**Compact air-driven rotary actuator, half turn**

**Who needs it and why**
- Builders of small assembly machines turn parts over or swing a light gripper between two positions.
- They order from a catalogue and often replace a unit in a running machine. It must bolt straight onto existing brackets and couplings.

**What it must do**
- Swing 180°, with each end adjustable by ±3°.
- Give 1.9 N·m at 0.5 MPa and 3.8 N·m at 1.0 MPa.
- Run at 90 to 450°/s, set by hand for each direction.
- Carry 3 kg on the output shaft (29 N, radial or axial) and stop 0.01 J of load energy.
- Hold each end position without drive backlash while air is on.

**What it must fit**
- Front and rear mounting faces: four M5 threads, 6 mm deep, on a 28 mm square, round a 16 h9 pilot 2 mm high.
- Rear output: 8 g6, 25 mm beyond the face, key 3 × 3 × 14. Front end: 6 mm square, 10 mm beyond the face.
- Hoses: 6 × 4 mm tube.
- The user's magnet-operated end switches, on a rail in a groove 8 mm wide and 1.2 mm deep along the top.

**Limits**
- At most 130 mm long, 75 mm high with speed controls, and 45 mm between mounting faces. Loose hoses are not counted.
- At most 0.55 kg.
- Filtered air without oil, 0.1 to 1.0 MPa; 0 to 60 °C.
- Some users work in clean rooms: air that leaks inside must be led away through one M5 connection.

**Business**
- 5,000 a year.
- Middle price range. Cost matters, but a unit that loosens or loses its end position costs us the customer.

## Design

**Turning air into 1.9 N·m**

The torque at 0.5 MPa sizes the drive; 1.0 MPa sizes the strength. I first try a vane. With a 20 mm outer radius on an 8 mm shaft it gives 0.5 × (20² − 4²)/2 = 96 N·mm per millimetre of length, so about 20 mm is enough before friction. It fits, but both shaft ends then leave a pressurised chamber, and any leak past their rubbing seals goes straight into the clean room.

So I choose a rack between two pistons, with the pinion in the space between them. That space carries no working pressure and has one M5 relief port on top.

A 30 mm bore has 707 mm², or 353 N at 0.5 MPa. A pinion of module 0.8 with 16 teeth rolls at 6.4 mm and gives 2.26 N·m. I allow 14 N for seal drag and a friction of 0.1 on about 200 N of guide load, which leaves 319 × 6.4 = 2.0 N·m. Fifteen teeth would leave 1.9 and nothing in hand. A 25 mm bore would need a 9.2 mm rolling radius for the same torque. The rack's roots would then lie 10.3 mm from the axis, with 2.2 mm left for the rack's back and its guide together.

Half a turn takes 20.1 mm of stroke. With a 44 mm rack and 10.5 mm pistons, this leads to a 95 mm body. The pistons stop 0.95 mm short of the covers, and still 0.6 mm short with an end set 3° further out. The air therefore always presses the teeth against the stop, which takes up the backlash.

**A rack that is pushed above its teeth**

The pistons push on the bore's axis, but the teeth resist 6.4 mm lower. A plain bar would need its screws about 9.2 mm below the axis. A 4.3 mm hole there reaches 11.3 mm out, and the piston's seal groove has its floor at 11 mm. I raise the rack's ends into posts instead, each with a 7 mm spigot that centres its piston. At 1.0 MPa a 3.5 mm post bends at 707 × 5.7/(10 × 3.5²/6) = 197 MPa, below C45's yield of at least 305 MPa; fatigue at its fillets is still to be worked out.

The teeth also push the rack down with 707 × tan 20° = 257 N. A slider of PTFE-filled acetal under the rack takes this into the bore. The tipping moment of 4.5 N·m moves the resultant 17.6 mm ahead of the pinion. Early in a stroke that is 27.6 mm from the middle of a slider only 21.5 mm long each way, so each piston also gets a PTFE wear ring.

The pinion is cut on the shaft. Its root is 11 mm across, so a separate gear on an 8 mm shaft would have 1.5 mm of wall before any keyway. The shaft is case-hardened 16MnCr5, because needle bearings run directly on it.

**Stopping at both ends**

Stopping the pistons on the covers would be simpler, but it would unload the teeth and bring the backlash back. I stop the shaft itself. A hardened 42CrMo4 stopper beside the pinion has one lug, which swings through the bottom and meets a vertical M5 screw at each end. Its sides are crowned, so the lever stays between 4.3 and 4.7 mm over the ±3°. At 1.0 MPa the stall torque is 4.52 N·m and the screw takes 4.52/0.00427 = 1,060 N.

That force sits 9.5 mm behind the middle, with the bearings at ±17.2 mm. The rear bearing gets 694 N vertically and 353 N from the rack, together 780 N. A ball bearing that fits inside the retainer screws, 16 mm across, has a static rating of about 0.6 kN. The HK0808 needle bearing has 2.6 kN in a 12 mm cup. I estimate 1,400 N with the load's blow, still to be tested.

The stopper is pressed on 0.03 mm tight. The joint also needs retaining compound, which isn't in the model yet. Without the compound I estimate 9 N·m of friction grip, and 5.5 N·m at the loosest limits. A key sets its angle and backs up the fit.

**Faces, not the extrusion, set the end play**

The body is a 6063 extrusion, 40 mm square, with the switch groove in the die. It is sawn, bored, honed and hard anodised. The thinnest wall over a pressure chamber is 2.3 mm, beside the cover screws' threads, and 1.0 MPa stresses it to only 1 × 30/(2 × 2.3) = 7 MPa. The threads need the metal more than the pressure does.

The sides stay as extruded, so I take no shaft dimension from them. The two recess floors are milled 35 ±0.05 mm apart. Between them lie two 4.4 mm retainer sleeves, two 1 mm washers, 17.45 mm of shaft and the 6.45 mm stopper. That leaves 0.3 mm of play, or 0.09 to 0.61 mm at worst limits.

Covers, pistons and retainers are each needed 10,000 times a year and have ribs, pockets or flanges, so they are die cast, with their fits and joint faces turned. One aluminium casting makes both covers and is drilled for left or right. The retainers are zinc. Each holds a bearing, centres itself in the 16 mm cross bore and carries the user's pilot. The rack and stopper are milled from bar and broached, the shaft is turned and hobbed, and the slider is moulded.

**Air, assembly and service**

I buy the seals, bearings, screws, magnets and speed controllers. The controllers throttle the exhaust and swivel to suit the hose. There are no cables; a bonded ring magnet on each piston works the user's switches. One hose cap nut is fitted, and the other goes on with the user's hose.

The left piston is screwed to the rack, and both go in from the left, followed by the left cover. The rack is pushed against that cover, and the shaft with its stopper enters from behind through the cross bore. The washers and retainers follow, then the right piston, the output key and the right cover. Each seal enters from its own end and never crosses a side hole. One tooth is 22.5° and the pistons have only about 8° to spare, so a wrongly meshed shaft cannot reach both stops. The stop screws and controllers go on last. For service, either cover comes off with four screws.

**Check against the brief**

- **Swing, 180° ±3°:** met. Three degrees is only 0.3 of a screw turn, so setting is delicate.
- **Torque:** to be tested. I calculate about 2.0 N·m at 0.5 MPa and 4.2 at 1.0 MPa. The lower margin is thin and relies on the slider's PTFE grade.
- **Speed:** to be tested at both ends of the range. 450°/s is 50 mm/s at the piston.
- **Shaft load, 29 N:** met. At the very end of the output it adds 29 × 62.2/34.4 = 52 N to the rear bearing's 1,400 N, against a rating of 2,600 N. Along the shaft it passes through a thrust washer and a retainer into four M3 screws.
- **Stopping energy, 0.01 J:** to be tested. There are no cushions, so at 450°/s the load's inertia may be only 2 × 0.01/7.85² = 0.00032 kg·m². I estimate 8 N·m on the stopper with the blow. The loosest press fit alone would slip to and fro at 5.5 N·m and wear its key, so the retaining compound, once added, has to hold the rest. Before release, the loosest fits must take repeated 0.01 J stops at 1.0 MPa without slipping, also at 60 °C.
- **No drive backlash at the ends:** met while air is on.
- **Loosening:** to be tested in the same stops. The screws have locking patches, spring washers or lock nuts, but 0.3 turn of a stop screw costs 3°.
- **Mounting, tube and groove:** met, with 6 mm threads on a 28 mm square, a 16 h9 pilot and an 8 × 1.2 mm groove.
- **Shaft ends:** lengths, key and square are right, but the fit is missed. The shaft is drawn at 8.000 mm and g6 allows 7.986 to 7.995, so it must become 7.993.
- **Switches:** the magnets' field at the rail is to be tested.
- **Size:** met, 116 mm long with the elbows turned inward, 40 mm between faces and 67 mm high, or about 70 mm with the needles fully out.
- **Mass:** met. I budget 435 g, and the drawn pieces add up to about 470 g.
- **Air supply:** at 0.1 MPa the piston gives 71 N against about 18 N of drag, so it moves unloaded; to be tested. Without oil it relies on its assembly grease, whose life also needs a test.
- **Temperature:** at 60 °C the zinc seats keep 0.013 mm of their least 0.020 mm grip on the bearings; the zinc's creep there and seal drag at 0 °C are to be tested.
- **Leaked air:** missed without suction. The shaft's two 0.2 mm gaps have no seals and open 10 mm², against 3.1 mm² in the relief passage. Either seals are added, or the buyer agrees to draw on that port, which is still to be asked and tested.
- **Price:** not costed; this must be done before release.

design.py (build123d, millimetres) builds the pieces and their assembly, and ends with product, the parts list, where each made piece names the folder of its shop programs. Its other words: bodies: what moves as one, the first standing still; joins: how the copies of a body hold; joints: a tree, each at 0 in the pose drawn; holds_by: the pair that keeps a setting, or hand, or load; stops: copies that meet at the end of a range; couples: gears, screws, belts and cables; order: each copy with the way it comes from, and how far; show: about six seconds of the product at work; stands: false if it is held, hung or bolted down; mounted: what a wall, door or bench holds; yearly: how many are made in a year; spec: the ratings, loads, sizes and flows of such a product; drives: what moves each axis; tools: tool points with their payload; tolerances: datums, sizes and fits that matter, by piece. Part 1 of 2:

FILE: design.py
"""Pneumatic rack-and-pinion rotary actuator: 30 mm bore, 180 degrees, double-ended shaft, two speed controllers."""
from math import acos, cos, pi, radians, sin, sqrt, tan

from build123d import *


# Threads: pitch and tap drill
PITCH = {3: 0.5, 4: 0.7, 5: 0.8}
TAP_DRILL = {3: 2.5, 4: 3.3, 5: 4.2}
DRILL_POINT = 140

# Body: X along the bore, Y along the shaft, origin where the two cross
BODY_LENGTH = 95
BODY_SIDE = 40
BODY_CORNER = 5
RAIL_WIDTH, RAIL_DEPTH, RAIL_CORNER = 8, 1.2, 0.4  # groove for the switch rail
BORE = 30  # H9 once anodised
HONED_BORE = BORE + 0.04  # Ra 0.4; the coat closes it by 0.025
BORE_LEAD = 1  # 30 degree lead-in for the seals
MOUNT_SQUARE = 28
MOUNT_THREAD, MOUNT_DRILL = 6, 8
COVER_SQUARE = 28
COVER_THREAD, COVER_DRILL = 12.5, 15
RECESS_D, RECESS_DEPTH = 29, 2.5
CROSS_BORE = 16  # H7, for the retainers' sleeves
RETAINER_CIRCLE = 22
STOP_X, STOP_Y = 4.5, 9.5
RETAINER_TAP_DEPTH, STOP_TAP_DEPTH = 7, 13  # both run through into the bore
RELIEF_Y = -11.5  # relief port, M5 (ISO 16030)
RELIEF_THREAD, RELIEF_DRILL, RELIEF_PASSAGE = 5, 7, 2
MOUTH = 0.2  # chamfer outside a thread's major diameter
LEAD_IN = 0.3
HALF = BODY_SIDE / 2
SEAT_Y = HALF - RECESS_DEPTH

# Drawn-cup needle bearings HK0808 (ISO 3245, static rating 2.6 kN), pressed into the retainers
# On a stop at 1.0 MPa the rear one bears 780 N, and 1400 N with the load's blow of 0.01 J
SHAFT_D, BEARING_D, BEARING_WIDTH = 8, 12, 8
CUP_WALL, CUP_LIP = 0.5, 0.8
SLEEVE_LENGTH = 4.4  # of the retainer, inward from its seat
THRUST_D, THRUST_THICK = 14, 1  # DIN 988 washers between the shaft's shoulders and the sleeves
END_PLAY = 0.3
SEAT_TOLERANCE, SLEEVE_TOLERANCE = 0.05, 0.03  # plus or minus, on the faces that set the end play
SHOULDER_Y = SEAT_Y - SLEEVE_LENGTH - THRUST_THICK - END_PLAY / 2

# Gearing
MODULE, TEETH, SHIFT, PRESSURE_ANGLE = 0.8, 16, 0.1, 20
BACKLASH = 0.04  # on each of pinion and rack
PINION_WIDTH = 11
TOOTH_LEAD = 0.5  # chamfer on the teeth's ends, which slide into mesh
ROLL_R = MODULE * TEETH / 2
TIP_R = ROLL_R + MODULE * (1 + SHIFT)
ROOT_R = TIP_R - 2.25 * MODULE
TOOTH_PITCH = pi * MODULE
SWING = 180
STROKE = ROLL_R * radians(SWING)

# Shaft: Z toward the keyed end, X toward the output key
FRONT_END, REAR_END = HALF + 10, HALF + 25  # the rear end is the output, with a key
SHAFT_FIT = -0.007  # ISO 286: 8 g6 for the ends, and within h6 under the needles
SQUARE, SQUARE_LENGTH = 6, 7.5
CENTRE_D, CENTRE_PILOT, CENTRE_DEPTH = 3.6, 1.6, 3.5
SHOULDER_D = 10
STOPPER_BORE, STOPPER_PRESS = 9, 0.03  # H6/u6, both ground: friction holds 9 N m, twice the stall torque, so the key only clocks and backs it up
STOPPER_SEAT_D, STOPPER_SEAT_BAND = STOPPER_BORE + STOPPER_PRESS, [-0.002, 0.007]  # 9 u6 (ISO 286)
KEY, KEY_SEAT, KEYWAY = 3, 1.8, 2.98  # DIN 6885 keys, tight in P9 keyways
OUTPUT_KEY_LENGTH, OUTPUT_KEY_Y = 14, 35
STOP_KEY_LENGTH = 6  # square at its outer end, for a longer flank
STOP_KEY_Y = (PINION_WIDTH / 2 + SHOULDER_Y) / 2
STOP_KEYWAY_LENGTH, STOP_KEYWAY_Y = STOP_KEY_LENGTH + KEY / 2, STOP_KEY_Y + KEY / 4
END_CHAMFER = 0.4
UNDERCUT_DEPTH, UNDERCUT_WIDTH = 0.2, 0.7  # run-out for the grinding wheel

# Stopper
STOPPER_R, STOPPER_HUB_R, STOPPER_HALF = 7.8, 5.9, 5.8  # it passes through the cross bore
CROWN_R, CROWN_BLEND = 10, 3.5  # each crowned stop face meets its screw's flat tip along a line, within 0.25 of the screw's axis at any setting
STOPPER_LENGTH = SHOULDER_Y - PINION_WIDTH / 2
STOPPER_CHAMFER = 0.4
HUB_KEYWAY = STOPPER_BORE / 2 + 1.4
STOP_SCREW_LENGTH = 18  # 0.3 of a turn moves that end of the swing by 3 degrees

# Rack and slider: origin in the middle of the rack's datum line
RACK_LENGTH, RACK_WIDTH, RACK_HEIGHT = 44, 10, 7
POST_THICK, POST_HEIGHT, POST_FILLET = 3.5, 17.5, 2  # the rack's ends stand up to the bore's axis, where the pistons push; lower down, a screw would break into the seal's groove
REGISTER_D, REGISTER_LENGTH, REGISTER_ROOT, REGISTER_PLAY = 7, 2.5, 0.5, 0.03  # a spigot on each post centres its piston
RACK_GAPS, ROOT_FILLET = 13, 0.3  # roots rounded to ISO 53
RACK_DROP = ROLL_R + SHIFT * MODULE
RACK_BACK = MODULE - RACK_HEIGHT
POST_TOP = RACK_BACK + POST_HEIGHT
RACK_TAP_DEPTH = REGISTER_LENGTH + POST_THICK + 2
PIN_D, PIN_LENGTH, PIN_SPACING, PIN_DEPTH = 2, 5, 20, 3.4
SLIDER_LENGTH, SLIDER_DRAFT = RACK_LENGTH - 1, 2
SLIDER_R = BORE / 2 - 0.04
SLIDER_TOP = RACK_DROP - RACK_BACK

# Piston: Z from the rack's end face to the crown
PISTON_D, PISTON_LENGTH = BORE - 0.5, 10.5  # its lands stay clear of the bore
MAGNET_OD, MAGNET_ID, MAGNET_WIDTH = 29, 24, 2
HUB_D, HUB_LENGTH = MAGNET_ID - 0.15, MAGNET_WIDTH + 0.1
WEAR_WIDTH, WEAR_THICK, WEAR_GAP = 2.5, 1.5, 1  # the two wear rings take the rack's tipping moment: about 70 N, or 1 MPa, at full pressure
WEAR_SEAT_D, WEAR_SEAT_TO = BORE - 3.1, HUB_LENGTH + WEAR_WIDTH + 0.1  # ISO 10766
GROOVE_D, GROOVE_FROM, GROOVE_WIDTH = 22, 5.8, 3.5  # for a 30 x 22 x 3.25 pneumatic lip seal
POCKET_D, POCKET_DEPTH, PAD_D = 18.5, 7, 11
REGISTER_DEPTH = REGISTER_LENGTH + 0.3
SCREW_HOLE = 4.3
SCREW_SEAT_D, SCREW_SEAT_Z = 10, 8.7
RING_SEAT_D, RING_SEAT_DEPTH = 6.4, 0.8

# Die castings
STOCK = 0.4
DRAFT_OUT, DRAFT_IN = 1.5, 3
CAST_FILLET = 0.5

# Cover: Z outward from the joint face, Y toward the port
COVER_THICK, COVER_SIDE, COVER_CORNER_D, COVER_BLEND = 10.5, 39.8, 52.4, 3
WELL_SIDE, WELL_DEPTH = 34.4, 7
DISC_D, COVER_EDGE = 17.8, 0.3
BOSS_D, COUNTERBORE_D, COUNTERBORE_DEPTH, BOLT_HOLE = 12, 9.3, 6.8, 5.5
PORT_Z, PORT_RIB_R = 5.5, 4.5
WEB_WIDTH, WEB_TOP = 2, 8
SPIGOT_D, SPIGOT_LENGTH = BORE - 0.05, 4
GASKET_GROOVE_D, GASKET_GROOVE_WIDTH = 27.6, 2
HOLLOW_D, DOME_D, DOME_TOP = 24, 13.5, 8
PORT_FACE, PORT_SPOT_D = 19.5, 9  # air port, M5 (ISO 16030)
PORT_THREAD, PORT_DRILL, PORT_PASSAGE = 5, 7, 2.5
SIDE_HOLE_D, SIDE_HOLE_DEPTH = 4.2, 5  # blind

# Retainer: Z outward from its seat
PILOT_D, PILOT_HEIGHT, PILOT_ROOT = 16, 2, 0.4
PILOT_FIT = -0.04  # turned; 16 h9 (ISO 286) both bare and under its paint
PILOT_TOP = RECESS_DEPTH + PILOT_HEIGHT
RETAINER_D, FLANGE_THICK = RECESS_D - 0.15, RECESS_DEPTH - PILOT_ROOT  # the flange stays below the mounting face on the narrowest extrusion
SLEEVE_D = CROSS_BORE - 0.02
CUP_SEAT_D, CUP_SEAT_BAND = BEARING_D - 0.025, [-0.006, 0.005]  # 12 R6 (ISO 286), as a drawn cup needs in light metal
CUP_SEAT_TOP = PILOT_TOP - 0.8
SHAFT_HOLE = 8.4
PANEL_WIDTH, PANEL_HEIGHT, PANEL_DEPTH, PANEL_Y = 5, 3, 0.25, 10.8  # sunk field between the upper screws
HEAD_D, HEAD_SUNK, HEAD_SEAT_D, RETAINER_HOLE = 4.6, 0.7, 5.2, 3.3
RETAINER_SCREW_LENGTH = 6

# Fasteners
COVER_SCREW_LENGTH, CONNECTING_SCREW_LENGTH = 16, 12
WASHER_THICK = 1.6
NUT_FLATS, NUT_HEIGHT = 8, 4

# Speed controller: Z up from the port's face, X toward the hose
GASKET_THICK = 0.6
NECK_D, NECK_TOP, BARREL_D, BARREL_TOP = 8.6, 2.4, 9.4, 13.9
BLOCK_SIDE, BLOCK_END = 9.2, 9.5
HOSE_Z = BARREL_TOP - BLOCK_SIDE / 2
STEM_D, STEM_FLATS, STEM_HEX_TOP, STEM_TOP = 7, 8, 16.9, 17.6
STUD_LENGTH = 3.5
STEM_RINGS_Z, CHECK_SEAL_Z, NEEDLE_SEAT_Z, NEEDLE_RING_Z = (2, 12.3), 5, 7.5, 11.6
NEEDLE_THREAD, NEEDLE_PITCH, NEEDLE_LIFT = 4, 0.5, 1
LOCK_RING_D, LOCK_RING_Z, LOCK_RING_THICK = 8.2, 20.4, 1.8
KNOB_D, KNOB_Z, KNOB_TOP = 6.4, 22.9, 27.6
NIPPLE_FLATS, NIPPLE_THREAD, NIPPLE_THREAD_Z, NIPPLE_LENGTH = 8, 8, (5.4, 8.4), 14
CAP_D, CAP_Z, CAP_LENGTH = 9, 6.2, 7.6

TURNED = 75  # from the end at which the pistons stand on the left
SWIVEL = (0, 186)  # of the left and the right controller
TRAVEL = ROLL_R * radians(TURNED) - STROKE / 2


def half_section(*points):
    """A closed outline of (radius, z) points, to be revolved about Z."""
    with BuildSketch(Plane.XZ) as sketch:
        Polygon(*points, align=None)
    return sketch.sketch


def drilled(d, depth, mouth=None):
    """The room of a drilled hole that runs from z = 0 down, with the drill's point and a chamfered mouth."""
    r, edge = d / 2, (mouth or d) / 2
    top = [(edge, 1), (edge, 0), (r, r - edge)] if mouth else [(r, 1)]
    with BuildPart() as hole:
        revolve(half_section((0, 1), *top, (r, -depth), (0, -depth - r / tan(radians(DRILL_POINT / 2)))), Axis.Z)
    return hole.part


def tapped(size, thread, depth):
    """The room of a tapped hole: the thread at its major diameter, and the tap drill's hole beyond it."""
    r, core = size / 2, TAP_DRILL[size] / 2
    with BuildPart() as hole:
        revolve(half_section((0, 1), (r + MOUTH, 1), (r + MOUTH, 0), (r, -MOUTH), (r, -thread), (core, -thread), (core, -depth),
                             (0, -depth - core / tan(radians(DRILL_POINT / 2)))), Axis.Z)
    return hole.part


def ring(outside, inside, height):
    with BuildPart() as part:
        with BuildSketch():
            Circle(outside / 2)
            Circle(inside / 2, mode=Mode.SUBTRACT)
        extrude(amount=height)
    return part.part


def knurled(d, teeth, depth):
    """The outline of a straight knurl."""
    corners = [(d / 2 - drop, 2 * pi * (k + part) / teeth) for k in range(teeth) for part, drop in ((0, 0), (0.3, 0), (0.65, depth))]
    with BuildSketch() as sketch:
        Polygon(*[(r * cos(a), r * sin(a)) for r, a in corners], align=None)
    return sketch.sketch


def hexagon(flats, z0, z1):
    """A hexagon with both ends chamfered at 30 degrees."""
    r, drop = flats / 2, tan(radians(30))
    with BuildPart() as part:
        with BuildSketch(Plane.XY.offset(z0)):
            RegularPolygon(r, 6, major_radius=False)
        extrude(amount=z1 - z0)
        revolve(half_section((0, z0), (r - 0.1, z0), (r + 0.9, z0 + drop), (r + 0.9, z1 - drop), (r - 0.1, z1), (0, z1)), Axis.Z, mode=Mode.INTERSECT)
    return part.part


def square_of(side):
    return [(sx * side / 2, sy * side / 2) for sx, sy in ((1, 1), (-1, 1), (-1, -1), (1, -1))]


RETAINER_HOLES = square_of(RETAINER_CIRCLE / sqrt(2))
BODY_ENDS = [Plane((s * BODY_LENGTH / 2, 0, 0), (0, s, 0), (s, 0, 0)) for s in (-1, 1)]  # left, right
BODY_FACES = [Plane((0, s * HALF, 0), (-s, 0, 0), (0, s, 0)) for s in (-1, 1)]  # front, rear
BODY_TOP = Plane.XY.offset(HALF)


def body_profile():
    """The extrusion's outside."""
    with BuildSketch() as profile:
        RectangleRounded(BODY_SIDE, BODY_SIDE, BODY_CORNER)
        with Locations((0, HALF)):
            Rectangle(RAIL_WIDTH, 2 * RAIL_DEPTH, mode=Mode.SUBTRACT)
        fillet(profile.vertices().filter_by_position(Axis.X, -RAIL_WIDTH, RAIL_WIDTH), RAIL_CORNER)
    return profile.sketch


def make_body():
    lead, lead_r = BORE_LEAD, HONED_BORE / 2 + BORE_LEAD * tan(radians(30))
    with BuildPart() as body:
        extrude(Plane.YZ * body_profile(), BODY_LENGTH / 2, both=True)
        Cylinder(HONED_BORE / 2, BODY_LENGTH, rotation=(0, 90, 0), mode=Mode.SUBTRACT)
        Cylinder(CROSS_BORE / 2, BODY_SIDE, rotation=(90, 0, 0), mode=Mode.SUBTRACT)
        for end in BODY_ENDS:
            with Locations(end):
                Cone(HONED_BORE / 2, lead_r, lead, align=(Align.CENTER, Align.CENTER, Align.MAX), mode=Mode.SUBTRACT)
                with Locations(*square_of(COVER_SQUARE)):
                    add(tapped(5, COVER_THREAD, COVER_DRILL), mode=Mode.SUBTRACT)
        for face in BODY_FACES:
            with Locations(face):
                Cylinder(RECESS_D / 2, 2 * RECESS_DEPTH, mode=Mode.SUBTRACT)
                with Locations(*square_of(MOUNT_SQUARE)):
                    add(tapped(5, MOUNT_THREAD, MOUNT_DRILL), mode=Mode.SUBTRACT)
            with Locations(face.offset(-RECESS_DEPTH)):
                Cone(CROSS_BORE / 2, CROSS_BORE / 2 + LEAD_IN, LEAD_IN, align=(Align.CENTER, Align.CENTER, Align.MAX), mode=Mode.SUBTRACT)
                with Locations(*RETAINER_HOLES):
                    add(tapped(3, RETAINER_TAP_DEPTH, RETAINER_TAP_DEPTH + 1), mode=Mode.SUBTRACT)
        with Locations(BODY_TOP):
            with Locations((-STOP_X, STOP_Y), (STOP_X, STOP_Y)):
                add(tapped(5, STOP_TAP_DEPTH, STOP_TAP_DEPTH + 1), mode=Mode.SUBTRACT)
            with Locations((0, RELIEF_Y)):
                add(tapped(5, RELIEF_THREAD, RELIEF_DRILL), mode=Mode.SUBTRACT)
                add(drilled(RELIEF_PASSAGE, STOP_TAP_DEPTH), mode=Mode.SUBTRACT)
    return body.part


def drafted(d, z0, z1, draft, rounded=0):
    """A round boss or core that is d across at z1, its free end, and widens toward z0."""
    with BuildPart() as part:
        revolve(half_section((0, z0), (d / 2 + abs(z1 - z0) * tan(radians(draft)), z0), (d / 2, z1), (0, z1)), Axis.Z)
        if rounded:
            fillet(part.edges().filter_by(GeomType.CIRCLE).sort_by(SortBy.RADIUS)[0], rounded)
    return part.part


def cover_rib(r, axis_z, floor):
    """The section of a rib with a half-round back, on a plane across it."""
    a = radians(DRAFT_IN)
    x, z = r * cos(a), axis_z + r * sin(a)
    foot = x + (z - floor) * tan(a)
    with BuildSketch() as section:
        with BuildLine():
            Polyline((-x, z), (-foot, floor), (foot, floor), (x, z))
            ThreePointArc((x, z), (0, axis_z + r), (-x, z))
        make_face()
    return section.sketch


def cover_casting():
    """One die casting serves both covers. It has stock on the joint face and the spigot."""
    floor, seat = COVER_THICK - WELL_DEPTH, COVER_THICK - COUNTERBORE_DEPTH
    with BuildPart() as well:
        with BuildSketch(Plane.XY.offset(COVER_THICK)):
            RectangleRounded(WELL_SIDE, WELL_SIDE, 3)
        extrude(amount=-WELL_DEPTH, taper=DRAFT_IN)
        add(drafted(DISC_D, floor, COVER_THICK, DRAFT_IN), mode=Mode.SUBTRACT)
        with Locations(*square_of(COVER_SQUARE)):
            add(drafted(BOSS_D, floor, COVER_THICK, DRAFT_IN), mode=Mode.SUBTRACT)
        for angle in (0, 90):
            across = Plane.XZ.rotated((0, 0, angle))
            extrude(across * cover_rib(PORT_RIB_R, PORT_Z, floor - 1), HALF, both=True, mode=Mode.SUBTRACT)
            across = Plane.XZ.rotated((0, 0, angle + 45))
            extrude(across * cover_rib(WEB_WIDTH / 2, WEB_TOP - WEB_WIDTH / 2, floor - 1), HALF, both=True, mode=Mode.SUBTRACT)
        mouth = well.edges().group_by(Axis.Z)[-1]
        rib_backs = well.edges().filter_by(GeomType.LINE).filter_by(Plane.XY).filter_by_position(Axis.Z, floor + 1, COVER_THICK)
        fillet(well.edges() - mouth - rib_backs, CAST_FILLET)
    with BuildPart() as casting:
        with BuildSketch(Plane.XY.offset(-STOCK)) as outline:
            Rectangle(COVER_SIDE, COVER_SIDE)
            Circle(COVER_CORNER_D / 2, mode=Mode.INTERSECT)
            fillet(outline.vertices(), COVER_BLEND)
        extrude(amount=COVER_THICK + STOCK, taper=DRAFT_OUT)
        fillet(casting.edges().group_by(Axis.Z)[-1], COVER_EDGE)
        add(well.part, mode=Mode.SUBTRACT)
        fillet(casting.edges().group_by(Axis.Z)[-1].filter_by(GeomType.CIRCLE).filter_by(lambda edge: abs(edge.radius - DISC_D / 2) < 0.01), CAST_FILLET)
        add(drafted(SPIGOT_D + 2 * STOCK, -STOCK, -SPIGOT_LENGTH, DRAFT_IN))
        fillet(casting.faces().filter_by(Plane.XY).group_by(Axis.Z)[1][0].inner_wires().edges(), CAST_FILLET)
        add(drafted(HOLLOW_D, -SPIGOT_LENGTH, 0, 5, 1), mode=Mode.SUBTRACT)
        add(drafted(DOME_D, 0, DOME_TOP, DRAFT_IN + 1, 1), mode=Mode.SUBTRACT)
        with Locations(*square_of(COVER_SQUARE)):
            add(drafted(COUNTERBORE_D, COVER_THICK, seat, 2), mode=Mode.SUBTRACT)
            add(drafted(BOLT_HOLE, seat, -STOCK, DRAFT_IN), mode=Mode.SUBTRACT)
    return casting.part


def spigot_outline():
    """The turned side of a cover as (radius, z), from the spigot's end to the joint face."""
    r, groove_r = SPIGOT_D / 2, GASKET_GROOVE_D / 2
    near, far = (-(SPIGOT_LENGTH + s * GASKET_GROOVE_WIDTH) / 2 for s in (1, -1))
    return [(r - LEAD_IN, -SPIGOT_LENGTH), (r, LEAD_IN - SPIGOT_LENGTH), (r, near), (groove_r, near), (groove_r, far), (r, far), (r, 0)]


def cover(front):
    """The machined cover; front is the side (+1 or -1 along X) that takes the plain hole."""
    with BuildPart() as part:
        add(cover_casting())
        revolve(half_section(*spigot_outline(), (BODY_SIDE, 0), (BODY_SIDE, -SPIGOT_LENGTH)), Axis.Z, mode=Mode.SUBTRACT)
        with Locations(Plane((0, PORT_FACE, PORT_Z), z_dir=(0, 1, 0))):
            Cylinder(PORT_SPOT_D / 2, 1, align=(Align.CENTER, Align.CENTER, Align.MIN), mode=Mode.SUBTRACT)
            add(tapped(5, PORT_THREAD, PORT_DRILL), mode=Mode.SUBTRACT)
            add(drilled(PORT_PASSAGE, PORT_FACE - DOME_D / 2 + 1), mode=Mode.SUBTRACT)
        with Locations(Plane((front * PORT_FACE, 0, PORT_Z), z_dir=(front, 0, 0))):
            add(drilled(SIDE_HOLE_D, SIDE_HOLE_DEPTH), mode=Mode.SUBTRACT)
    return part.part


def make_left_cover():
    return cover(1)


def make_right_cover():
    return cover(-1)


def retainer_casting():
    """The zinc die casting, with stock on its seat, sleeve and pilot, and in its bores."""
    sunk, end = RECESS_DEPTH - HEAD_SUNK, -SLEEVE_LENGTH - STOCK
    cone_top = sunk + (HEAD_SEAT_D - HEAD_D) / 2
    with BuildPart() as casting:
        add(drafted(RETAINER_D - 0.1, -STOCK, FLANGE_THICK, 1))
        add(drafted(PILOT_D + 2 * STOCK, FLANGE_THICK, PILOT_TOP, 1))
        add(drafted(SLEEVE_D + 2 * STOCK, -STOCK, end, DRAFT_OUT))
        for level in (1, 2):
            fillet(casting.faces().filter_by(Plane.XY).group_by(Axis.Z)[level][0].inner_wires().edges(), CAST_FILLET)
        add(drafted(CUP_SEAT_D - 3 * STOCK, end, CUP_SEAT_TOP - STOCK, 2, CAST_FILLET), mode=Mode.SUBTRACT)
        add(drafted(SHAFT_HOLE - 0.6, CUP_SEAT_TOP - STOCK, PILOT_TOP, 5), mode=Mode.SUBTRACT)
        with BuildSketch(Plane.XY.offset(FLANGE_THICK)):
            with Locations((0, PANEL_Y)):
                RectangleRounded(PANEL_WIDTH, PANEL_HEIGHT, 0.3)
        extrude(amount=-PANEL_DEPTH, taper=10, mode=Mode.SUBTRACT)
        with BuildPart(mode=Mode.PRIVATE) as seat:
            revolve(half_section((0, -STOCK), (RETAINER_HOLE / 2 - 0.05, -STOCK), (RETAINER_HOLE / 2, sunk - (HEAD_D - RETAINER_HOLE) / 2),
                                 (HEAD_SEAT_D / 2, cone_top), (HEAD_SEAT_D / 2 + 0.1, PILOT_TOP), (0, PILOT_TOP)), Axis.Z)
        with Locations(*RETAINER_HOLES):
            add(seat.part, mode=Mode.SUBTRACT)
    return casting.part


def sleeve_outline():
    """The turned inner side of a retainer as (radius, z), from the sleeve's end to the seat."""
    r = SLEEVE_D / 2
    return [(r - LEAD_IN, -SLEEVE_LENGTH), (r, LEAD_IN - SLEEVE_LENGTH), (r, 0), (RECESS_D / 2 + 1, 0)]


def pilot_outline():
    """The turned pilot as (radius, z), from its top to the flange."""
    r = (PILOT_D + PILOT_FIT) / 2
    return [(r - LEAD_IN, PILOT_TOP), (r, PILOT_TOP - LEAD_IN), (r, FLANGE_THICK), (r + 3 * STOCK, FLANGE_THICK)]


def cup_seat_outline():
    """The bored inside of a retainer as (radius, z), from the sleeve's end to the pilot's top."""
    r, hole = CUP_SEAT_D / 2, SHAFT_HOLE / 2
    return [(r + LEAD_IN, -SLEEVE_LENGTH), (r, LEAD_IN - SLEEVE_LENGTH), (r, CUP_SEAT_TOP), (hole, CUP_SEAT_TOP), (hole, PILOT_TOP)]


def make_retainer():
    """A flanged housing for one bearing. Its sleeve centres it in the cross bore, and its flange lies in the plane of the bearing's load."""
    # The same piece serves behind
    rim = RECESS_D / 2 + 1
    with BuildSketch(Plane.XZ) as turned:
        Polygon(*sleeve_outline(), (rim, FLANGE_THICK), *pilot_outline()[-2::-1], *cup_seat_outline()[::-1], align=None)
        fillet(turned.vertices().sort_by_distance((PILOT_D / 2, FLANGE_THICK))[0], PILOT_ROOT)
    with BuildPart() as retainer:
        add(retainer_casting())
        revolve(turned.sketch, Axis.Z, mode=Mode.INTERSECT)
    return retainer.part


def piston_casting():
    """The die casting: a cup round a cored centre pad. It has stock on all that is turned."""
    end, step, shoulder, top, seat = -STOCK, HUB_LENGTH - STOCK, WEAR_SEAT_TO - STOCK, PISTON_LENGTH + STOCK, SCREW_SEAT_Z + STOCK
    with BuildPart() as pocket:
        add(drafted(POCKET_D, end, POCKET_DEPTH, DRAFT_IN))
        add(drafted(PAD_D, POCKET_DEPTH, end, DRAFT_IN), mode=Mode.SUBTRACT)
        fillet(pocket.edges().group_by(Axis.Z)[-1], 2 * CAST_FILLET)
    with BuildPart() as casting:
        add(drafted(PISTON_D + 2 * STOCK, shoulder, top, DRAFT_OUT))
        add(drafted(WEAR_SEAT_D + 2 * STOCK, shoulder, step, 2))
        add(drafted(HUB_D + 2 * STOCK, step, end, 2))
        for level in (1, 2):
            fillet(casting.faces().filter_by(Plane.XY).group_by(Axis.Z)[level][0].inner_wires().edges(), CAST_FILLET)
        add(pocket.part, mode=Mode.SUBTRACT)
        add(drafted(REGISTER_D - 3 * STOCK, end, REGISTER_DEPTH - STOCK, 6, CAST_FILLET), mode=Mode.SUBTRACT)
        add(drafted(SCREW_HOLE - 1.3, REGISTER_DEPTH - STOCK, seat, DRAFT_IN + 1), mode=Mode.SUBTRACT)
        add(drafted(SCREW_SEAT_D - 1, top, seat, 8, CAST_FILLET), mode=Mode.SUBTRACT)
    return casting.part


def hub_outline():
    """A piston's seats for magnet and wear ring as (radius, z), from the hub's end to the first land."""
    hub, seat, r = HUB_D / 2, WEAR_SEAT_D / 2, PISTON_D / 2
    return [(hub - LEAD_IN, 0), (hub, LEAD_IN), (hub, HUB_LENGTH), (seat - LEAD_IN, HUB_LENGTH), (seat, HUB_LENGTH + LEAD_IN),
            (seat, WEAR_SEAT_TO), (r - LEAD_IN, WEAR_SEAT_TO), (r, WEAR_SEAT_TO + LEAD_IN)]


def rim_outline():
    """A piston's seal groove and crown as (radius, z)."""
    r, groove_to = PISTON_D / 2, GROOVE_FROM + GROOVE_WIDTH
    return [(r, GROOVE_FROM), (GROOVE_D / 2, GROOVE_FROM), (GROOVE_D / 2, groove_to), (r, groove_to), (r, PISTON_LENGTH - LEAD_IN), (r - LEAD_IN, PISTON_LENGTH)]


def register_outline():
    """The recess for the rack's spigot as (radius, z), from its mouth to its floor."""
    r = REGISTER_D / 2
    return [(r + REGISTER_ROOT, 0), (r, REGISTER_ROOT), (r, REGISTER_DEPTH), (0, REGISTER_DEPTH)]


def make_piston():
    with BuildPart() as piston:
        add(piston_casting())
        revolve(half_section(*register_outline()[::-1], *hub_outline(), *rim_outline(), (0, PISTON_LENGTH)), Axis.Z, mode=Mode.INTERSECT)
        with Locations((0, 0, PISTON_LENGTH)):
            CounterBoreHole(SCREW_HOLE / 2, SCREW_SEAT_D / 2, PISTON_LENGTH - SCREW_SEAT_Z)
        with Locations((0, 0, SCREW_SEAT_Z)):
            Cylinder(RING_SEAT_D / 2, 2 * RING_SEAT_DEPTH, mode=Mode.SUBTRACT)
    return piston.part


def rack_gap():
    """The section of one gap between the rack's teeth."""
    slope, gap = tan(radians(PRESSURE_ANGLE)), TOOTH_PITCH / 4 + BACKLASH / 2
    top, root = MODULE, -1.25 * MODULE
    with BuildSketch() as section:
        Polygon((-gap - top * slope, top), (-gap - root * slope, root), (gap + root * slope, root), (gap + top * slope, top), align=None)
        fillet(section.vertices().group_by(Axis.Y)[0], ROOT_FILLET)
    return section.sketch


def make_rack():
    """The same either way round, with a gap in the middle."""
    r, side = (REGISTER_D - REGISTER_PLAY) / 2, RACK_WIDTH / 2
    ends = [Plane((s * RACK_LENGTH / 2, 0, RACK_DROP), z_dir=(s, 0, 0)) for s in (-1, 1)]
    with BuildPart() as spigot:
        Cylinder(r, REGISTER_LENGTH, align=(Align.CENTER, Align.CENTER, Align.MIN))
        chamfer(spigot.edges().sort_by(Axis.Z)[-1], LEAD_IN)
    with BuildPart() as rack:
        with BuildSketch(Plane.XZ):
            with Locations((0, RACK_BACK)):
                Rectangle(RACK_LENGTH, POST_HEIGHT, align=(Align.CENTER, Align.MIN))
            with Locations((0, MODULE)):
                RectangleRounded(RACK_LENGTH - 2 * POST_THICK, POST_HEIGHT, POST_FILLET, align=(Align.CENTER, Align.MIN), mode=Mode.SUBTRACT)
            with GridLocations(TOOTH_PITCH, 0, RACK_GAPS, 1):
                add(rack_gap(), mode=Mode.SUBTRACT)
        extrude(amount=side, both=True)
        with BuildSketch(Plane.YZ):
            Polygon((side - TOOTH_LEAD, MODULE), (side, MODULE - TOOTH_LEAD), (side, MODULE), align=None)
            mirror(about=Plane.YZ)
        extrude(amount=(RACK_GAPS - 1) * TOOTH_PITCH / 2, both=True, mode=Mode.SUBTRACT)
        with Locations(*ends):
            add(spigot.part)
        fillet([face.inner_wires()[0].edge() for face in rack.faces().filter_by(Plane.YZ) if face.inner_wires()], REGISTER_ROOT)
        with Locations(*[end.offset(REGISTER_LENGTH) for end in ends]):
            add(tapped(4, RACK_TAP_DEPTH, RACK_TAP_DEPTH + 1), mode=Mode.SUBTRACT)
        with Locations(*[Plane((s * PIN_SPACING / 2, 0, RACK_BACK), z_dir=(0, 0, -1)) for s in (-1, 1)]):
            add(drilled(PIN_D, PIN_DEPTH, PIN_D + 2 * MOUTH), mode=Mode.SUBTRACT)
    return rack.part


def make_slider():
    """Its flat face is z = 0; its back has the bore's radius, and a ramp at each end that rides over the grease."""
    half, ramp = SLIDER_LENGTH / 2, 4 * LEAD_IN
    with BuildPart() as slider:
        with BuildSketch():
            RectangleRounded(SLIDER_LENGTH, RACK_WIDTH, 1)
        extrude(amount=-4, taper=SLIDER_DRAFT)
        with BuildSketch(Plane.XZ):
            Polygon(*[(x, SLIDER_TOP - r) for x, r in ((-half, 0), (-half, SLIDER_R - LEAD_IN), (ramp - half, SLIDER_R),
                                                       (half - ramp, SLIDER_R), (half, SLIDER_R - LEAD_IN), (half, 0))], align=None)
        revolve(axis=Axis((0, 0, SLIDER_TOP), (1, 0, 0)), mode=Mode.INTERSECT)
        with GridLocations(PIN_SPACING, 0, 2, 1):
            Hole(PIN_D / 2)
    return slider.part


def pinion_outline():
    """Involute teeth; one stands on +X, in line with the output key."""
    alpha = radians(PRESSURE_ANGLE)
    base_r = ROLL_R * cos(alpha)
    involute = lambda a: tan(a) - a
    half_at_base = (TOOTH_PITCH / 2 + 2 * SHIFT * MODULE * tan(alpha) - BACKLASH) / (2 * ROLL_R) + involute(alpha)
    flank = [(r, half_at_base - involute(acos(min(base_r / r, 1)))) for r in (base_r + (TIP_R - base_r) * (k / 5) ** 1.5 for k in range(6))]
    at = lambda r, a: (r * cos(a), r * sin(a))
    step = 2 * pi / TEETH
    foot = half_at_base + 0.03
    with BuildSketch() as outline:
        with BuildLine():
            for k in range(TEETH):
                middle = k * step
                rising, falling = ([at(r, middle + s * a) for r, a in flank] for s in (-1, 1))
                Line(at(ROOT_R, middle - foot), rising[0])
                Spline(*rising)
                ThreePointArc(rising[-1], at(TIP_R, middle), falling[-1])
                Spline(*falling)
                Line(falling[0], at(ROOT_R, middle + foot))
                ThreePointArc(at(ROOT_R, middle + foot), at(ROOT_R, middle + step / 2), at(ROOT_R, middle + step - foot))
        make_face()
    return outline.sketch


def shaft_outline():
    """The turned outside as (radius, z), from the square end to the keyed end."""
    r, shoulder, seat, half = SHAFT_D / 2, SHOULDER_D / 2, STOPPER_SEAT_D / 2, PINION_WIDTH / 2
    return [(r - END_CHAMFER, -FRONT_END), (r, END_CHAMFER - FRONT_END), (r, -SHOULDER_Y), (shoulder, -SHOULDER_Y), (shoulder, -half),
            (TIP_R - TOOTH_LEAD, -half), (TIP_R, TOOTH_LEAD - half), (TIP_R, half - TOOTH_LEAD), (TIP_R - TOOTH_LEAD, half), (seat, half),
            (seat, SHOULDER_Y - LEAD_IN), (seat - LEAD_IN, SHOULDER_Y), (r, SHOULDER_Y), (r, REAR_END - END_CHAMFER), (r - END_CHAMFER, REAR_END)]


def make_shaft():
    pilot = CENTRE_PILOT / 2
    cone = (CENTRE_D / 2 - pilot) / tan(radians(30))
    with BuildPart() as shaft:
        revolve(half_section((0, -FRONT_END), *shaft_outline(), (0, REAR_END)), Axis.Z)
        for d, z in ((SHAFT_D, -SHOULDER_Y - UNDERCUT_WIDTH), (STOPPER_BORE, PINION_WIDTH / 2), (SHAFT_D, SHOULDER_Y)):
            with Locations((0, 0, z)):
                add(ring(SHOULDER_D, d - 2 * UNDERCUT_DEPTH, UNDERCUT_WIDTH), mode=Mode.SUBTRACT)
        with BuildSketch():
            Circle(TIP_R + 1)
            add(pinion_outline(), mode=Mode.SUBTRACT)
        extrude(amount=PINION_WIDTH / 2, both=True, mode=Mode.SUBTRACT)
        with BuildSketch(Plane.XY.offset(-FRONT_END)):
            Circle(SHAFT_D)
            Rectangle(SQUARE, SQUARE, mode=Mode.SUBTRACT)
        extrude(amount=SQUARE_LENGTH, mode=Mode.SUBTRACT)
        for side, d, length, middle in ((1, SHAFT_D, OUTPUT_KEY_LENGTH, OUTPUT_KEY_Y), (-1, STOPPER_BORE, STOP_KEYWAY_LENGTH, STOP_KEYWAY_Y)):
            with BuildSketch(Plane((side * (d / 2 - KEY_SEAT), 0, middle), (0, 0, 1), (side, 0, 0))):
                SlotOverall(length, KEYWAY)
            extrude(amount=KEY, mode=Mode.SUBTRACT)
        with Locations(Plane((0, 0, -FRONT_END), z_dir=(0, 0, -1)), Plane.XY.offset(REAR_END)):
            add(drilled(CENTRE_PILOT, CENTRE_DEPTH), mode=Mode.SUBTRACT)
            Cone(pilot, CENTRE_D / 2, cone, align=(Align.CENTER, Align.CENTER, Align.MAX), mode=Mode.SUBTRACT)
    return shaft.part


def stopper_outline():
    """A round hub with a lug on +X. The lug's two sides are crowned, and stand highest under the stopper screws' axes."""
    with BuildSketch() as outline:
        Circle(STOPPER_R)
        for side in (-1, 1):
            with Locations((STOP_X, side * (STOPPER_HALF - CROWN_R))):
                Circle(CROWN_R, mode=Mode.INTERSECT)
        Circle(STOPPER_HUB_R)
        fillet(outline.vertices().filter_by_position(Axis.X, 0, STOP_X), CROWN_BLEND)
    return outline.sketch


def make_stopper():
    """Pressed on against the pinion; its outer face bears on the rear thrust washer."""
    r = STOPPER_BORE / 2
    with BuildPart() as stopper:
        extrude(stopper_outline(), STOPPER_LENGTH)
        revolve(half_section((0, 0), (r + STOPPER_CHAMFER, 0), (r, STOPPER_CHAMFER), (r, STOPPER_LENGTH), (0, STOPPER_LENGTH)), Axis.Z, mode=Mode.SUBTRACT)
        Box(HUB_KEYWAY, KEY, STOPPER_LENGTH, align=(Align.MIN, Align.CENTER, Align.MIN), mode=Mode.SUBTRACT)
    return stopper.part


# Bought parts

def o_ring(bore, cord):
    with BuildPart() as part:
        Torus((bore + cord) / 2, cord / 2)
    return part.part


def lip_seal(outside, inside, height, spread):
    """A U-section seal from z = 0, open toward +Z; its lips stand out by spread."""
    a, b = inside / 2, outside / 2
    middle, lip = (a + b) / 2, (b - a) * 0.3
    with BuildPart() as part:
        revolve(half_section((a, 0), (b - spread / 2, 0), (b, height * 0.45), (b + spread, height * 0.85), (b, height), (b - lip, height), (middle + lip / 3, height * 0.45),
                             (middle - lip / 3, height * 0.45), (a + lip, height), (a, height), (a - spread, height * 0.85), (a, height * 0.45)), Axis.Z)
    return part.part


def hex_socket(flats, top, depth):
    with BuildPart() as part:
        with BuildSketch(Plane.XY.offset(top)):
            RegularPolygon(flats / 2, 6, major_radius=False)
        extrude(amount=-depth)
    return part.part


def make_cover_screw():
    length = COVER_SCREW_LENGTH
    with BuildPart() as screw:
        revolve(half_section((0, -length), (1.9, -length), (2.5, 0.6 - length), (2.5, 0), (4.25, 0), (4.25, 4.6), (3.85, 5), (0, 5)), Axis.Z)
        add(hex_socket(4, 5, 2.75), mode=Mode.SUBTRACT)
    return screw.part


def make_spring_washer():
    with BuildPart() as washer:
        add(ring(8.8, 5.1, WASHER_THICK))
        Box(5, 0.4, 4, align=(Align.MIN, Align.CENTER, Align.CENTER), mode=Mode.SUBTRACT)
    return washer.part


def make_connecting_screw():
    length = CONNECTING_SCREW_LENGTH
    with BuildPart() as screw:
        revolve(half_section((0, -length), (1.6, -length), (2, 0.4 - length), (2, 0), (4.7, 0), (4.7, 0.8), (3.6, 0.8), (2.8, 1.7), (1.7, 2.2), (0, 2.2)), Axis.Z)
        add(hex_socket(2.5, 2.2, 1.4), mode=Mode.SUBTRACT)
    return screw.part


def make_retainer_screw():
    length, r = RETAINER_SCREW_LENGTH, HEAD_D / 2
    with BuildPart() as screw:
        revolve(half_section((0, -length), (1.15, -length), (1.5, 0.35 - length), (1.5, 1.5 - r), (r, 0), (0, 0)), Axis.Z)
        for plane in (Plane.XZ, Plane.YZ):
            with BuildSketch(plane):
                Polygon((-1.4, 0), (-0.4, -1.5), (0.4, -1.5), (1.4, 0), align=None)
            extrude(amount=0.3, both=True, mode=Mode.SUBTRACT)
        Cone(0.3, 0.8, 1.2, align=(Align.CENTER, Align.CENTER, Align.MAX), mode=Mode.SUBTRACT)
    return screw.part


def make_stopper_screw():
    length = STOP_SCREW_LENGTH
    with BuildPart() as screw:
        revolve(half_section((0, -length), (1.9, -length), (2.5, 0.6 - length), (2.5, -0.3), (2.2, 0), (0, 0)), Axis.Z)
        add(hex_socket(2.5, 0, 3), mode=Mode.SUBTRACT)
    return screw.part


def make_lock_nut():
    with BuildPart() as nut:
        add(hexagon(NUT_FLATS, 0, NUT_HEIGHT))
        with Locations((0, 0, NUT_HEIGHT)):
            CounterSinkHole(2.5, 2.85, counter_sink_angle=90)
    return nut.part


def make_output_key():
    with BuildPart() as key:
        with BuildSketch():
            SlotOverall(OUTPUT_KEY_LENGTH, KEY)
        extrude(amount=KEY)
    return key.part


def make_stopper_key():
    with BuildPart() as key:
        with BuildSketch():
            SlotOverall(STOP_KEY_LENGTH, KEY)
            Rectangle(STOP_KEY_LENGTH / 2, KEY, align=(Align.MIN, Align.CENTER))
        extrude(amount=KEY)
    return key.part


def make_spring_pin():
    with BuildPart() as pin:
        add(ring(PIN_D, PIN_D - 0.8, PIN_LENGTH))
        chamfer(pin.edges().filter_by(GeomType.CIRCLE).sort_by(SortBy.RADIUS)[-2:], 0.2)
        Box(PIN_D, 0.2, 2 * PIN_LENGTH, align=(Align.MIN, Align.CENTER, Align.CENTER), mode=Mode.SUBTRACT)
    return pin.part


def make_bearing_cup():
    r, lip, width = BEARING_D / 2, SHAFT_D / 2 + 0.3, BEARING_WIDTH
    with BuildPart() as cup:
        revolve(half_section((lip, 0), (r - LEAD_IN, 0), (r, LEAD_IN), (r, width - LEAD_IN), (r - LEAD_IN, width), (lip, width), (lip, width - CUP_LIP),
                             (r - CUP_WALL, width - CUP_LIP), (r - CUP_WALL, CUP_LIP), (lip, CUP_LIP)), Axis.Z)
    return cup.part


def make_bearing_needles():
    # Needles and cage are drawn as one ring
    return ring(BEARING_D - 2 * CUP_WALL - 0.04, SHAFT_D, BEARING_WIDTH - 2 * CUP_LIP - 0.2)


def make_thrust_washer():
    return ring(THRUST_D, SHAFT_D + 0.1, THRUST_THICK)


def make_wear_ring():
    """A guide strip with a slanted joint."""
    with BuildPart() as part:
        add(ring(WEAR_SEAT_D + 2 * WEAR_THICK, WEAR_SEAT_D, WEAR_WIDTH))
        with Locations((BORE / 2, 0, WEAR_WIDTH / 2)):
            Box(4 * WEAR_THICK, WEAR_GAP, 3 * WEAR_WIDTH, rotation=(45, 0, 0), mode=Mode.SUBTRACT)
    return part.part


def make_magnet():
    return ring(MAGNET_OD, MAGNET_ID, MAGNET_WIDTH)


def make_piston_seal():
    return lip_seal(BORE, GROOVE_D, GROOVE_WIDTH - 0.25, 0.4)


def make_cover_gasket():
    return o_ring(27, 1.5)


def make_screw_seal():
    return o_ring(4, 1)


def make_port_gasket():
    return ring(8.2, 5, GASKET_THICK)


def make_controller_elbow():
    """The swivelling cast body, with one sunk panel on one side, which carries the flow arrow, and two on the other."""
    side = BLOCK_SIDE / 2
    with BuildPart() as elbow:
        revolve(half_section((0, GASKET_THICK), (NECK_D / 2, GASKET_THICK), (NECK_D / 2, NECK_TOP), (BARREL_D / 2, NECK_TOP), (BARREL_D / 2, BARREL_TOP - 0.3),
                             (BARREL_D / 2 - 0.3, BARREL_TOP), (0, BARREL_TOP)), Axis.Z)
        with BuildSketch(Plane.YZ):
            with Locations((0, HOSE_Z)):
                RectangleRounded(BLOCK_SIDE, BLOCK_SIDE, 0.4)
        extrude(amount=BLOCK_END)
        with BuildSketch(Plane.XZ.offset(side)):
            with Locations((4.2, HOSE_Z)):
                Rectangle(6.2, 6.2)
                Polygon((-1.5, -2.6), (-0.2, -1), (-0.9, -1), (-0.9, 1.3), (1.2, 1.3), (1.2, 0.9), (2.6, 1.7), (1.2, 2.5), (1.2, 2.1), (-2.1, 2.1), (-2.1, -1), (-2.8, -1),
                        align=None, mode=Mode.SUBTRACT)
        extrude(amount=-0.25, mode=Mode.SUBTRACT)
        with BuildSketch(Plane.XZ.offset(-side)):
            with Locations((4.4, HOSE_Z + 1.9)):
                Rectangle(4.2, 2.8)
            with Locations((5, HOSE_Z - 2.3)):
                Rectangle(7.6, 2.8)
        extrude(amount=0.25, mode=Mode.SUBTRACT)
        Hole(STEM_D / 2 + 0.03)
        with Locations(Plane((BLOCK_END, 0, HOSE_Z), z_dir=(1, 0, 0))):
            Hole(2.5, 4.5)
            Hole(1.25, BLOCK_END)
    return elbow.part


def make_controller_stem():
    """The hollow banjo bolt."""
    # Seal grooves, cross holes and the needle's seat
    r = STEM_D / 2
    with BuildPart() as stem:
        revolve(half_section((0, -STUD_LENGTH), (2.1, -STUD_LENGTH), (2.5, 0.4 - STUD_LENGTH), (2.5, GASKET_THICK), (r, GASKET_THICK), (r, STEM_TOP - 1), (0, STEM_TOP - 1)), Axis.Z)
        add(hexagon(STEM_FLATS, BARREL_TOP, STEM_HEX_TOP))
        revolve(half_section((0, STEM_HEX_TOP - 0.4), (3.4, STEM_HEX_TOP - 0.4), (3.4, STEM_TOP), (0, STEM_TOP)), Axis.Z, mode=Mode.SUBTRACT)
        revolve(half_section((0, STEM_HEX_TOP - 0.4), (2.8, STEM_HEX_TOP - 0.4), (2.8, STEM_TOP - 0.3), (2.5, STEM_TOP), (0, STEM_TOP)), Axis.Z)
        rooms = [(z - 0.7, z + 0.7, 2.73) for z in STEM_RINGS_Z] + [(3.2, CHECK_SEAL_Z, 2.8), (CHECK_SEAL_Z, CHECK_SEAL_Z + 1.9, 2.2), (CHECK_SEAL_Z + 1.9, 11, 2.6)]
        for z0, z1, floor in rooms:
            revolve(half_section((floor, z0), (r, z0), (r, z1), (floor, z1)), Axis.Z, mode=Mode.SUBTRACT)
        revolve(half_section((0, -STUD_LENGTH), (1.25, -STUD_LENGTH), (1.25, NEEDLE_SEAT_Z - 1.5), (0.9, NEEDLE_SEAT_Z - 1.2), (0.9, NEEDLE_SEAT_Z), (1.6, NEEDLE_SEAT_Z),
                             (1.6, BARREL_TOP - 0.5), (NEEDLE_THREAD / 2, BARREL_TOP - 0.5), (NEEDLE_THREAD / 2, STEM_TOP), (0, STEM_TOP)), Axis.Z, mode=Mode.SUBTRACT)
        with Locations((0, 0, 4.1), (0, 0, HOSE_Z - 0.6)):
            Cylinder(0.8, STEM_D, rotation=(0, 90, 0), mode=Mode.SUBTRACT)
    return stem.part

def make_controller_needle():
    """The knurled knob on its needle, drawn NEEDLE_LIFT off its seat."""
    shut = NEEDLE_SEAT_Z + NEEDLE_LIFT
    r, thread_from = NEEDLE_THREAD / 2, BARREL_TOP + NEEDLE_LIFT
    with BuildPart() as needle:
        extrude(Pos(0, 0, KNOB_Z) * knurled(KNOB_D, 24, 0.25), KNOB_TOP - KNOB_Z)
        revolve(half_section((0, KNOB_Z), (KNOB_D / 2 - 0.3, KNOB_Z), (KNOB_D / 2 + 0.1, KNOB_Z + 0.4), (KNOB_D / 2 + 0.1, KNOB_TOP - 0.5), (KNOB_D / 2 - 0.4, KNOB_TOP), (0, KNOB_TOP)),
                Axis.Z, mode=Mode.INTERSECT)
        revolve(half_section((0, shut - 1.2), (0.3, shut - 1.2), (0.9, shut), (1, shut + 0.2), (1, NEEDLE_RING_Z - 1), (1.55, NEEDLE_RING_Z - 1), (1.55, NEEDLE_RING_Z - 0.55), (0.96, NEEDLE_RING_Z - 0.55),
                             (0.96, NEEDLE_RING_Z + 0.55), (1.55, NEEDLE_RING_Z + 0.55), (1.55, thread_from), (r, thread_from), (r, KNOB_Z), (0, KNOB_Z)), Axis.Z)
    return needle.part


def make_controller_lock_ring():
    r, top = LOCK_RING_D / 2, LOCK_RING_THICK
    with BuildPart() as lock:
        extrude(knurled(LOCK_RING_D, 32, 0.2), top)
        revolve(half_section((NEEDLE_THREAD / 2, 0), (r - 0.25, 0), (r + 0.05, 0.3), (r + 0.05, top - 0.3), (r - 0.25, top), (NEEDLE_THREAD / 2, top)), Axis.Z, mode=Mode.INTERSECT)
    return lock.part


def make_controller_check_seal():
    return lip_seal(STEM_D + 0.06, 4.4, 1.6, 0.12)


def make_controller_stem_seal():
    return o_ring(5.26, 1)


def make_controller_needle_seal():
    return o_ring(1.76, 0.8)


def nipple_thread():
    # Its turns are rings
    (start, end), r, depth = NIPPLE_THREAD_Z, NIPPLE_THREAD / 2, 0.45
    return [*[(r - drop, start + (k + part) * (end - start) / 4) for k in range(4) for part, drop in ((0, depth), (0.4, 0), (0.6, 0))], (r - depth, end)]


def make_hose_nipple():
    """Barb for 6 x 4 tube; z = 0 bears on the gasket."""
    start, end = NIPPLE_THREAD_Z
    with BuildPart() as nipple:
        revolve(half_section((0, -4), (2.1, -4), (2.5, -3.6), (2.5, 0), (3.9, 0), (3.9, 1), (3.3, 1), (3.3, start), *nipple_thread(), (2.1, end),
                             (2.1, NIPPLE_LENGTH - 2.8), (1.7, NIPPLE_LENGTH), (0, NIPPLE_LENGTH)), Axis.Z)
        add(hexagon(NIPPLE_FLATS, 1, 3.5))
        Hole(1.2)
    return nipple.part


def make_cap_nut():
    """Drawn in the nipple's frame."""
    r, bore, end = CAP_D / 2, NIPPLE_THREAD / 2, CAP_Z + CAP_LENGTH
    with BuildPart() as nut:
        extrude(Pos(0, 0, CAP_Z) * knurled(CAP_D, 30, 0.2), CAP_LENGTH)
        revolve(half_section((bore, CAP_Z), (r - 0.25, CAP_Z), (r + 0.05, CAP_Z + 0.3), (r + 0.05, end - 0.5), (r - 0.45, end), (3.1, end), (3.1, end - 2.5), (3.55, end - 3.5),
                             *[point for point in reversed(nipple_thread()) if point[1] > CAP_Z + 0.3]), Axis.Z, mode=Mode.INTERSECT)
    return nut.part


# Places
CENTRE = Location((0, 0, HALF))
ENDS = [CENTRE * Location(end) for end in BODY_ENDS]
SEATS = [CENTRE * Location(face.offset(-RECESS_DEPTH)) for face in BODY_FACES]
BEARINGS = [seat * Pos(0, 0, CUP_SEAT_TOP - BEARING_WIDTH) for seat in SEATS]
BOLTS = [end * Pos(x, y, COVER_THICK - COUNTERBORE_DEPTH) for end in ENDS for x, y in square_of(COVER_SQUARE)]
SHAFT = CENTRE * Rot(0, -TURNED, 0) * Location(Plane((0, 0, 0), (1, 0, 0), (0, 1, 0)))
RACK = CENTRE * Pos(TRAVEL, 0, -RACK_DROP)
PISTONS = [CENTRE * Location(Plane((TRAVEL + s * RACK_LENGTH / 2, 0, 0), (0, s, 0), (s, 0, 0))) for s in (-1, 1)]
STOPS = [CENTRE * Pos(s * STOP_X, STOP_Y, 0) for s in (-1, 1)]
PORT_X, PORT_TOP = BODY_LENGTH / 2 + PORT_Z, HALF + PORT_FACE
PORTS = [Pos(s * PORT_X, 0, PORT_TOP) * Rot(0, 0, turn) for s, turn in zip((-1, 1), SWIVEL)]
HOSES = [port * Pos(BLOCK_END, 0, HOSE_Z) * Rot(0, 90, 0) for port in PORTS]


def key_place(side, d, y):
    return SHAFT * Location(Plane((side * (d / 2 - KEY_SEAT), 0, y), (0, 0, 1), (side, 0, 0)))


if __name__ == "__main__":
    retainer, piston, magnet, piston_seal = make_retainer(), make_piston(), make_magnet(), make_piston_seal()
    cover_screw, spring_washer, cover_gasket, retainer_screw = make_cover_screw(), make_spring_washer(), make_cover_gasket(), make_retainer_screw()
    connecting_screw, screw_seal, spring_pin = make_connecting_screw(), make_screw_seal(), make_spring_pin()
    bearing_cup, bearing_needles, thrust_washer = make_bearing_cup(), make_bearing_needles(), make_thrust_washer()
    wear_ring, stopper_screw, lock_nut = make_wear_ring(), make_stopper_screw(), make_lock_nut()
    elbow, stem, needle, lock_ring = make_controller_elbow(), make_controller_stem(), make_controller_needle(), make_controller_lock_ring()
    check_seal, stem_seal, needle_seal = make_controller_check_seal(), make_controller_stem_seal(), make_controller_needle_seal()
    port_gasket, hose_nipple = make_port_gasket(), make_hose_nipple()
    assembly = Compound(children=[
        CENTRE * make_body(),  # Body-1
        ENDS[0] * make_left_cover(),  # Left cover-1
        ENDS[1] * make_right_cover(),  # Right cover-1
        *[end * Pos(0, 0, -SPIGOT_LENGTH / 2) * cover_gasket for end in ENDS],  # Cover gasket
        *[bolt * spring_washer for bolt in BOLTS],  # Spring washer
        *[bolt * Pos(0, 0, WASHER_THICK) * Rot(0, 0, 30) * cover_screw for bolt in BOLTS],  # Cover screw
        *[seat * retainer for seat in SEATS],  # Retainer
        *[seat * Pos(x, y, RECESS_DEPTH - HEAD_SUNK) * Rot(0, 0, 45) * retainer_screw for seat in SEATS for x, y in RETAINER_HOLES],  # Retainer screw
        *[place * bearing_cup for place in BEARINGS],  # Bearing cup
        *[place * Pos(0, 0, CUP_LIP + 0.1) * bearing_needles for place in BEARINGS],  # Bearing needles
        *[seat * Pos(0, 0, SHOULDER_Y - SEAT_Y) * thrust_washer for seat in SEATS],  # Thrust washer
        SHAFT * make_shaft(),  # Shaft-1
        SHAFT * Pos(0, 0, PINION_WIDTH / 2) * Rot(0, 0, 180) * make_stopper(),  # Stopper-1
        key_place(-1, STOPPER_BORE, STOP_KEY_Y) * make_stopper_key(),  # Stopper key-1
        key_place(1, SHAFT_D, OUTPUT_KEY_Y) * make_output_key(),  # Output key-1
        RACK * make_rack(),  # Rack-1
        RACK * Pos(0, 0, RACK_BACK) * make_slider(),  # Slider-1
        *[RACK * Pos(s * PIN_SPACING / 2, 0, RACK_BACK + PIN_DEPTH - PIN_LENGTH) * spring_pin for s in (-1, 1)],  # Spring pin
        *[place * piston for place in PISTONS],  # Piston
        *[place * Pos(0, 0, HUB_LENGTH - MAGNET_WIDTH) * magnet for place in PISTONS],  # Magnet
        *[place * Pos(0, 0, (HUB_LENGTH + WEAR_SEAT_TO - WEAR_WIDTH) / 2) * wear_ring for place in PISTONS],  # Wear ring
        *[place * Pos(0, 0, GROOVE_FROM) * piston_seal for place in PISTONS],  # Piston seal
        *[place * Pos(0, 0, SCREW_SEAT_Z - RING_SEAT_DEPTH / 2) * screw_seal for place in PISTONS],  # Screw seal
        *[place * Pos(0, 0, SCREW_SEAT_Z) * connecting_screw for place in PISTONS],  # Connecting screw
        *[stop * Pos(0, 0, STOPPER_HALF + STOP_SCREW_LENGTH) * stopper_screw for stop in STOPS],  # Stopper screw
        *[stop * Pos(0, 0, HALF) * Rot(0, 0, turn) * lock_nut for stop, turn in zip(STOPS, (10, 30))],  # Lock nut
        *[place * port_gasket for place in PORTS + HOSES],  # Port gasket
        *[port * elbow for port in PORTS],  # Controller elbow
        *[port * Rot(0, 0, turn) * stem for port, turn in zip(PORTS, (-5, 15))],  # Controller stem
        *[port * needle for port in PORTS],  # Controller needle
        *[port * Pos(0, 0, LOCK_RING_Z) * lock_ring for port in PORTS],  # Controller lock ring
        *[port * Pos(0, 0, CHECK_SEAL_Z + 1.9) * Rot(180, 0, 0) * check_seal for port in PORTS],  # Controller check seal
        *[port * Pos(0, 0, z) * stem_seal for port in PORTS for z in STEM_RINGS_Z],  # Controller stem seal
        *[port * Pos(0, 0, NEEDLE_RING_Z) * needle_seal for port in PORTS],  # Controller needle seal
        *[hose * Pos(0, 0, GASKET_THICK) * hose_nipple for hose in HOSES],  # Hose nipple
        HOSES[0] * Pos(0, 0, GASKET_THICK) * make_cap_nut(),  # Cap nut-1
    ])


def copies(name, first, last):
    return [f"{name}-{k}" for k in range(first, last + 1)]


def thread(male, d, pitch, start, end):
    """A thread along a piece's Z, or between two points."""
    ends = [p if isinstance(p, (list, tuple)) else [0, 0, p] for p in (start, end)]
    return {"male": male, "d": d, "pitch": pitch, "from": ends[0], "to": ends[1]}


def controller_copies(k):
    return [f"Controller {part}-{k}" for part in ("elbow", "stem", "needle", "lock ring", "check seal", "needle seal")] + copies("Controller stem seal", 2 * k - 1, 2 * k)


def cover_steps(k, name, way):
    return [{"group": name.lower(), "steps": [{"put": [f"{name}-1"]}, {"put": [f"Cover gasket-{k}"], "from": [-way, 0, 0], "travel": 6}]},
            {"put": [f"@{name.lower()}"], "from": [way, 0, 0], "travel": 20},
            {"put": copies("Spring washer", 4 * k - 3, 4 * k), "from": [way, 0, 0], "travel": 12},
            {"put": copies("Cover screw", 4 * k - 3, 4 * k), "from": [way, 0, 0], "travel": 25}]


def piston_steps(k, way, travel):
    return [{"group": f"piston {k}", "steps": [{"put": [f"Piston-{k}"]},
                                               {"put": [f"Piston seal-{k}"], "from": [way, 0, 0], "travel": 8},
                                               {"put": [f"Wear ring-{k}"], "from": [-way, 0, 0], "travel": 8},
                                               {"put": [f"Magnet-{k}"], "from": [-way, 0, 0], "travel": 8},
                                               {"put": [f"Screw seal-{k}"], "from": [way, 0, 0], "travel": 5}]},
            {"put": [f"@piston {k}"], "from": [way, 0, 0], "travel": travel},
            {"put": [f"Connecting screw-{k}"], "from": [way, 0, 0], "travel": travel + 10}]


def retainer_steps(k, way):
    return [{"group": f"retainer {k}", "steps": [{"put": [f"Retainer-{k}"]}, {"put": [f"Bearing cup-{k}", f"Bearing needles-{k}"], "from": [0, -way, 0], "travel": 12}]},
            {"put": [f"Thrust washer-{k}"], "from": [0, way, 0], "travel": 36},
            {"put": [f"@retainer {k}"], "from": [0, way, 0], "travel": 36},
            {"put": copies("Retainer screw", 4 * k - 3, 4 * k), "from": [0, way, 0], "travel": 10}]


def controller_steps(k, *nut):
    way = [cos(radians(SWIVEL[k - 1])), sin(radians(SWIVEL[k - 1])), 0]
    return [{"put": [f"Port gasket-{k}"], "from": UP, "travel": 10},
            {"put": controller_copies(k), "from": UP, "travel": 15},
            {"group": f"nipple {k}", "steps": [{"put": [f"Hose nipple-{k}", *nut]}, {"put": [f"Port gasket-{k + 2}"], "from": [-v for v in way], "travel": 6}]},
            {"put": [f"@nipple {k}"], "from": way, "travel": 10}]


def on_hose(k, z):
    return list((HOSES[k - 1] * Pos(0, 0, z)).position)


UP, FRONT, REAR = [0, 0, 1], [0, -1, 0], [0, 1, 0]
CONTROLLER = "elbow speed controller AS1200-M5, meter-out, 1 MPa"
NIPPLE = "hose nipple M-5H-6 with cap nut, M5 to 6 x 4 tube"
BEARING = "drawn-cup needle roller bearing HK0808, 8x12x8, greased"
BLACK = "#161616 paint"
SHUT = -360 * NEEDLE_LIFT / NEEDLE_PITCH
LEFT_END, RIGHT_END = -STROKE / 2 - TRAVEL, STROKE / 2 - TRAVEL
CHAMBER_X = BODY_LENGTH / 2 + 2

# Air: 0.1 to 1.0 MPa from the user's 5/2 valve, through nipple, controller and cover to each piston. The room between the pistons vents by the relief port.
product = {
    "name": "Pneumatic rack-and-pinion rotary actuator, 30 mm bore, 180 degrees",
    "yearly": 5000,
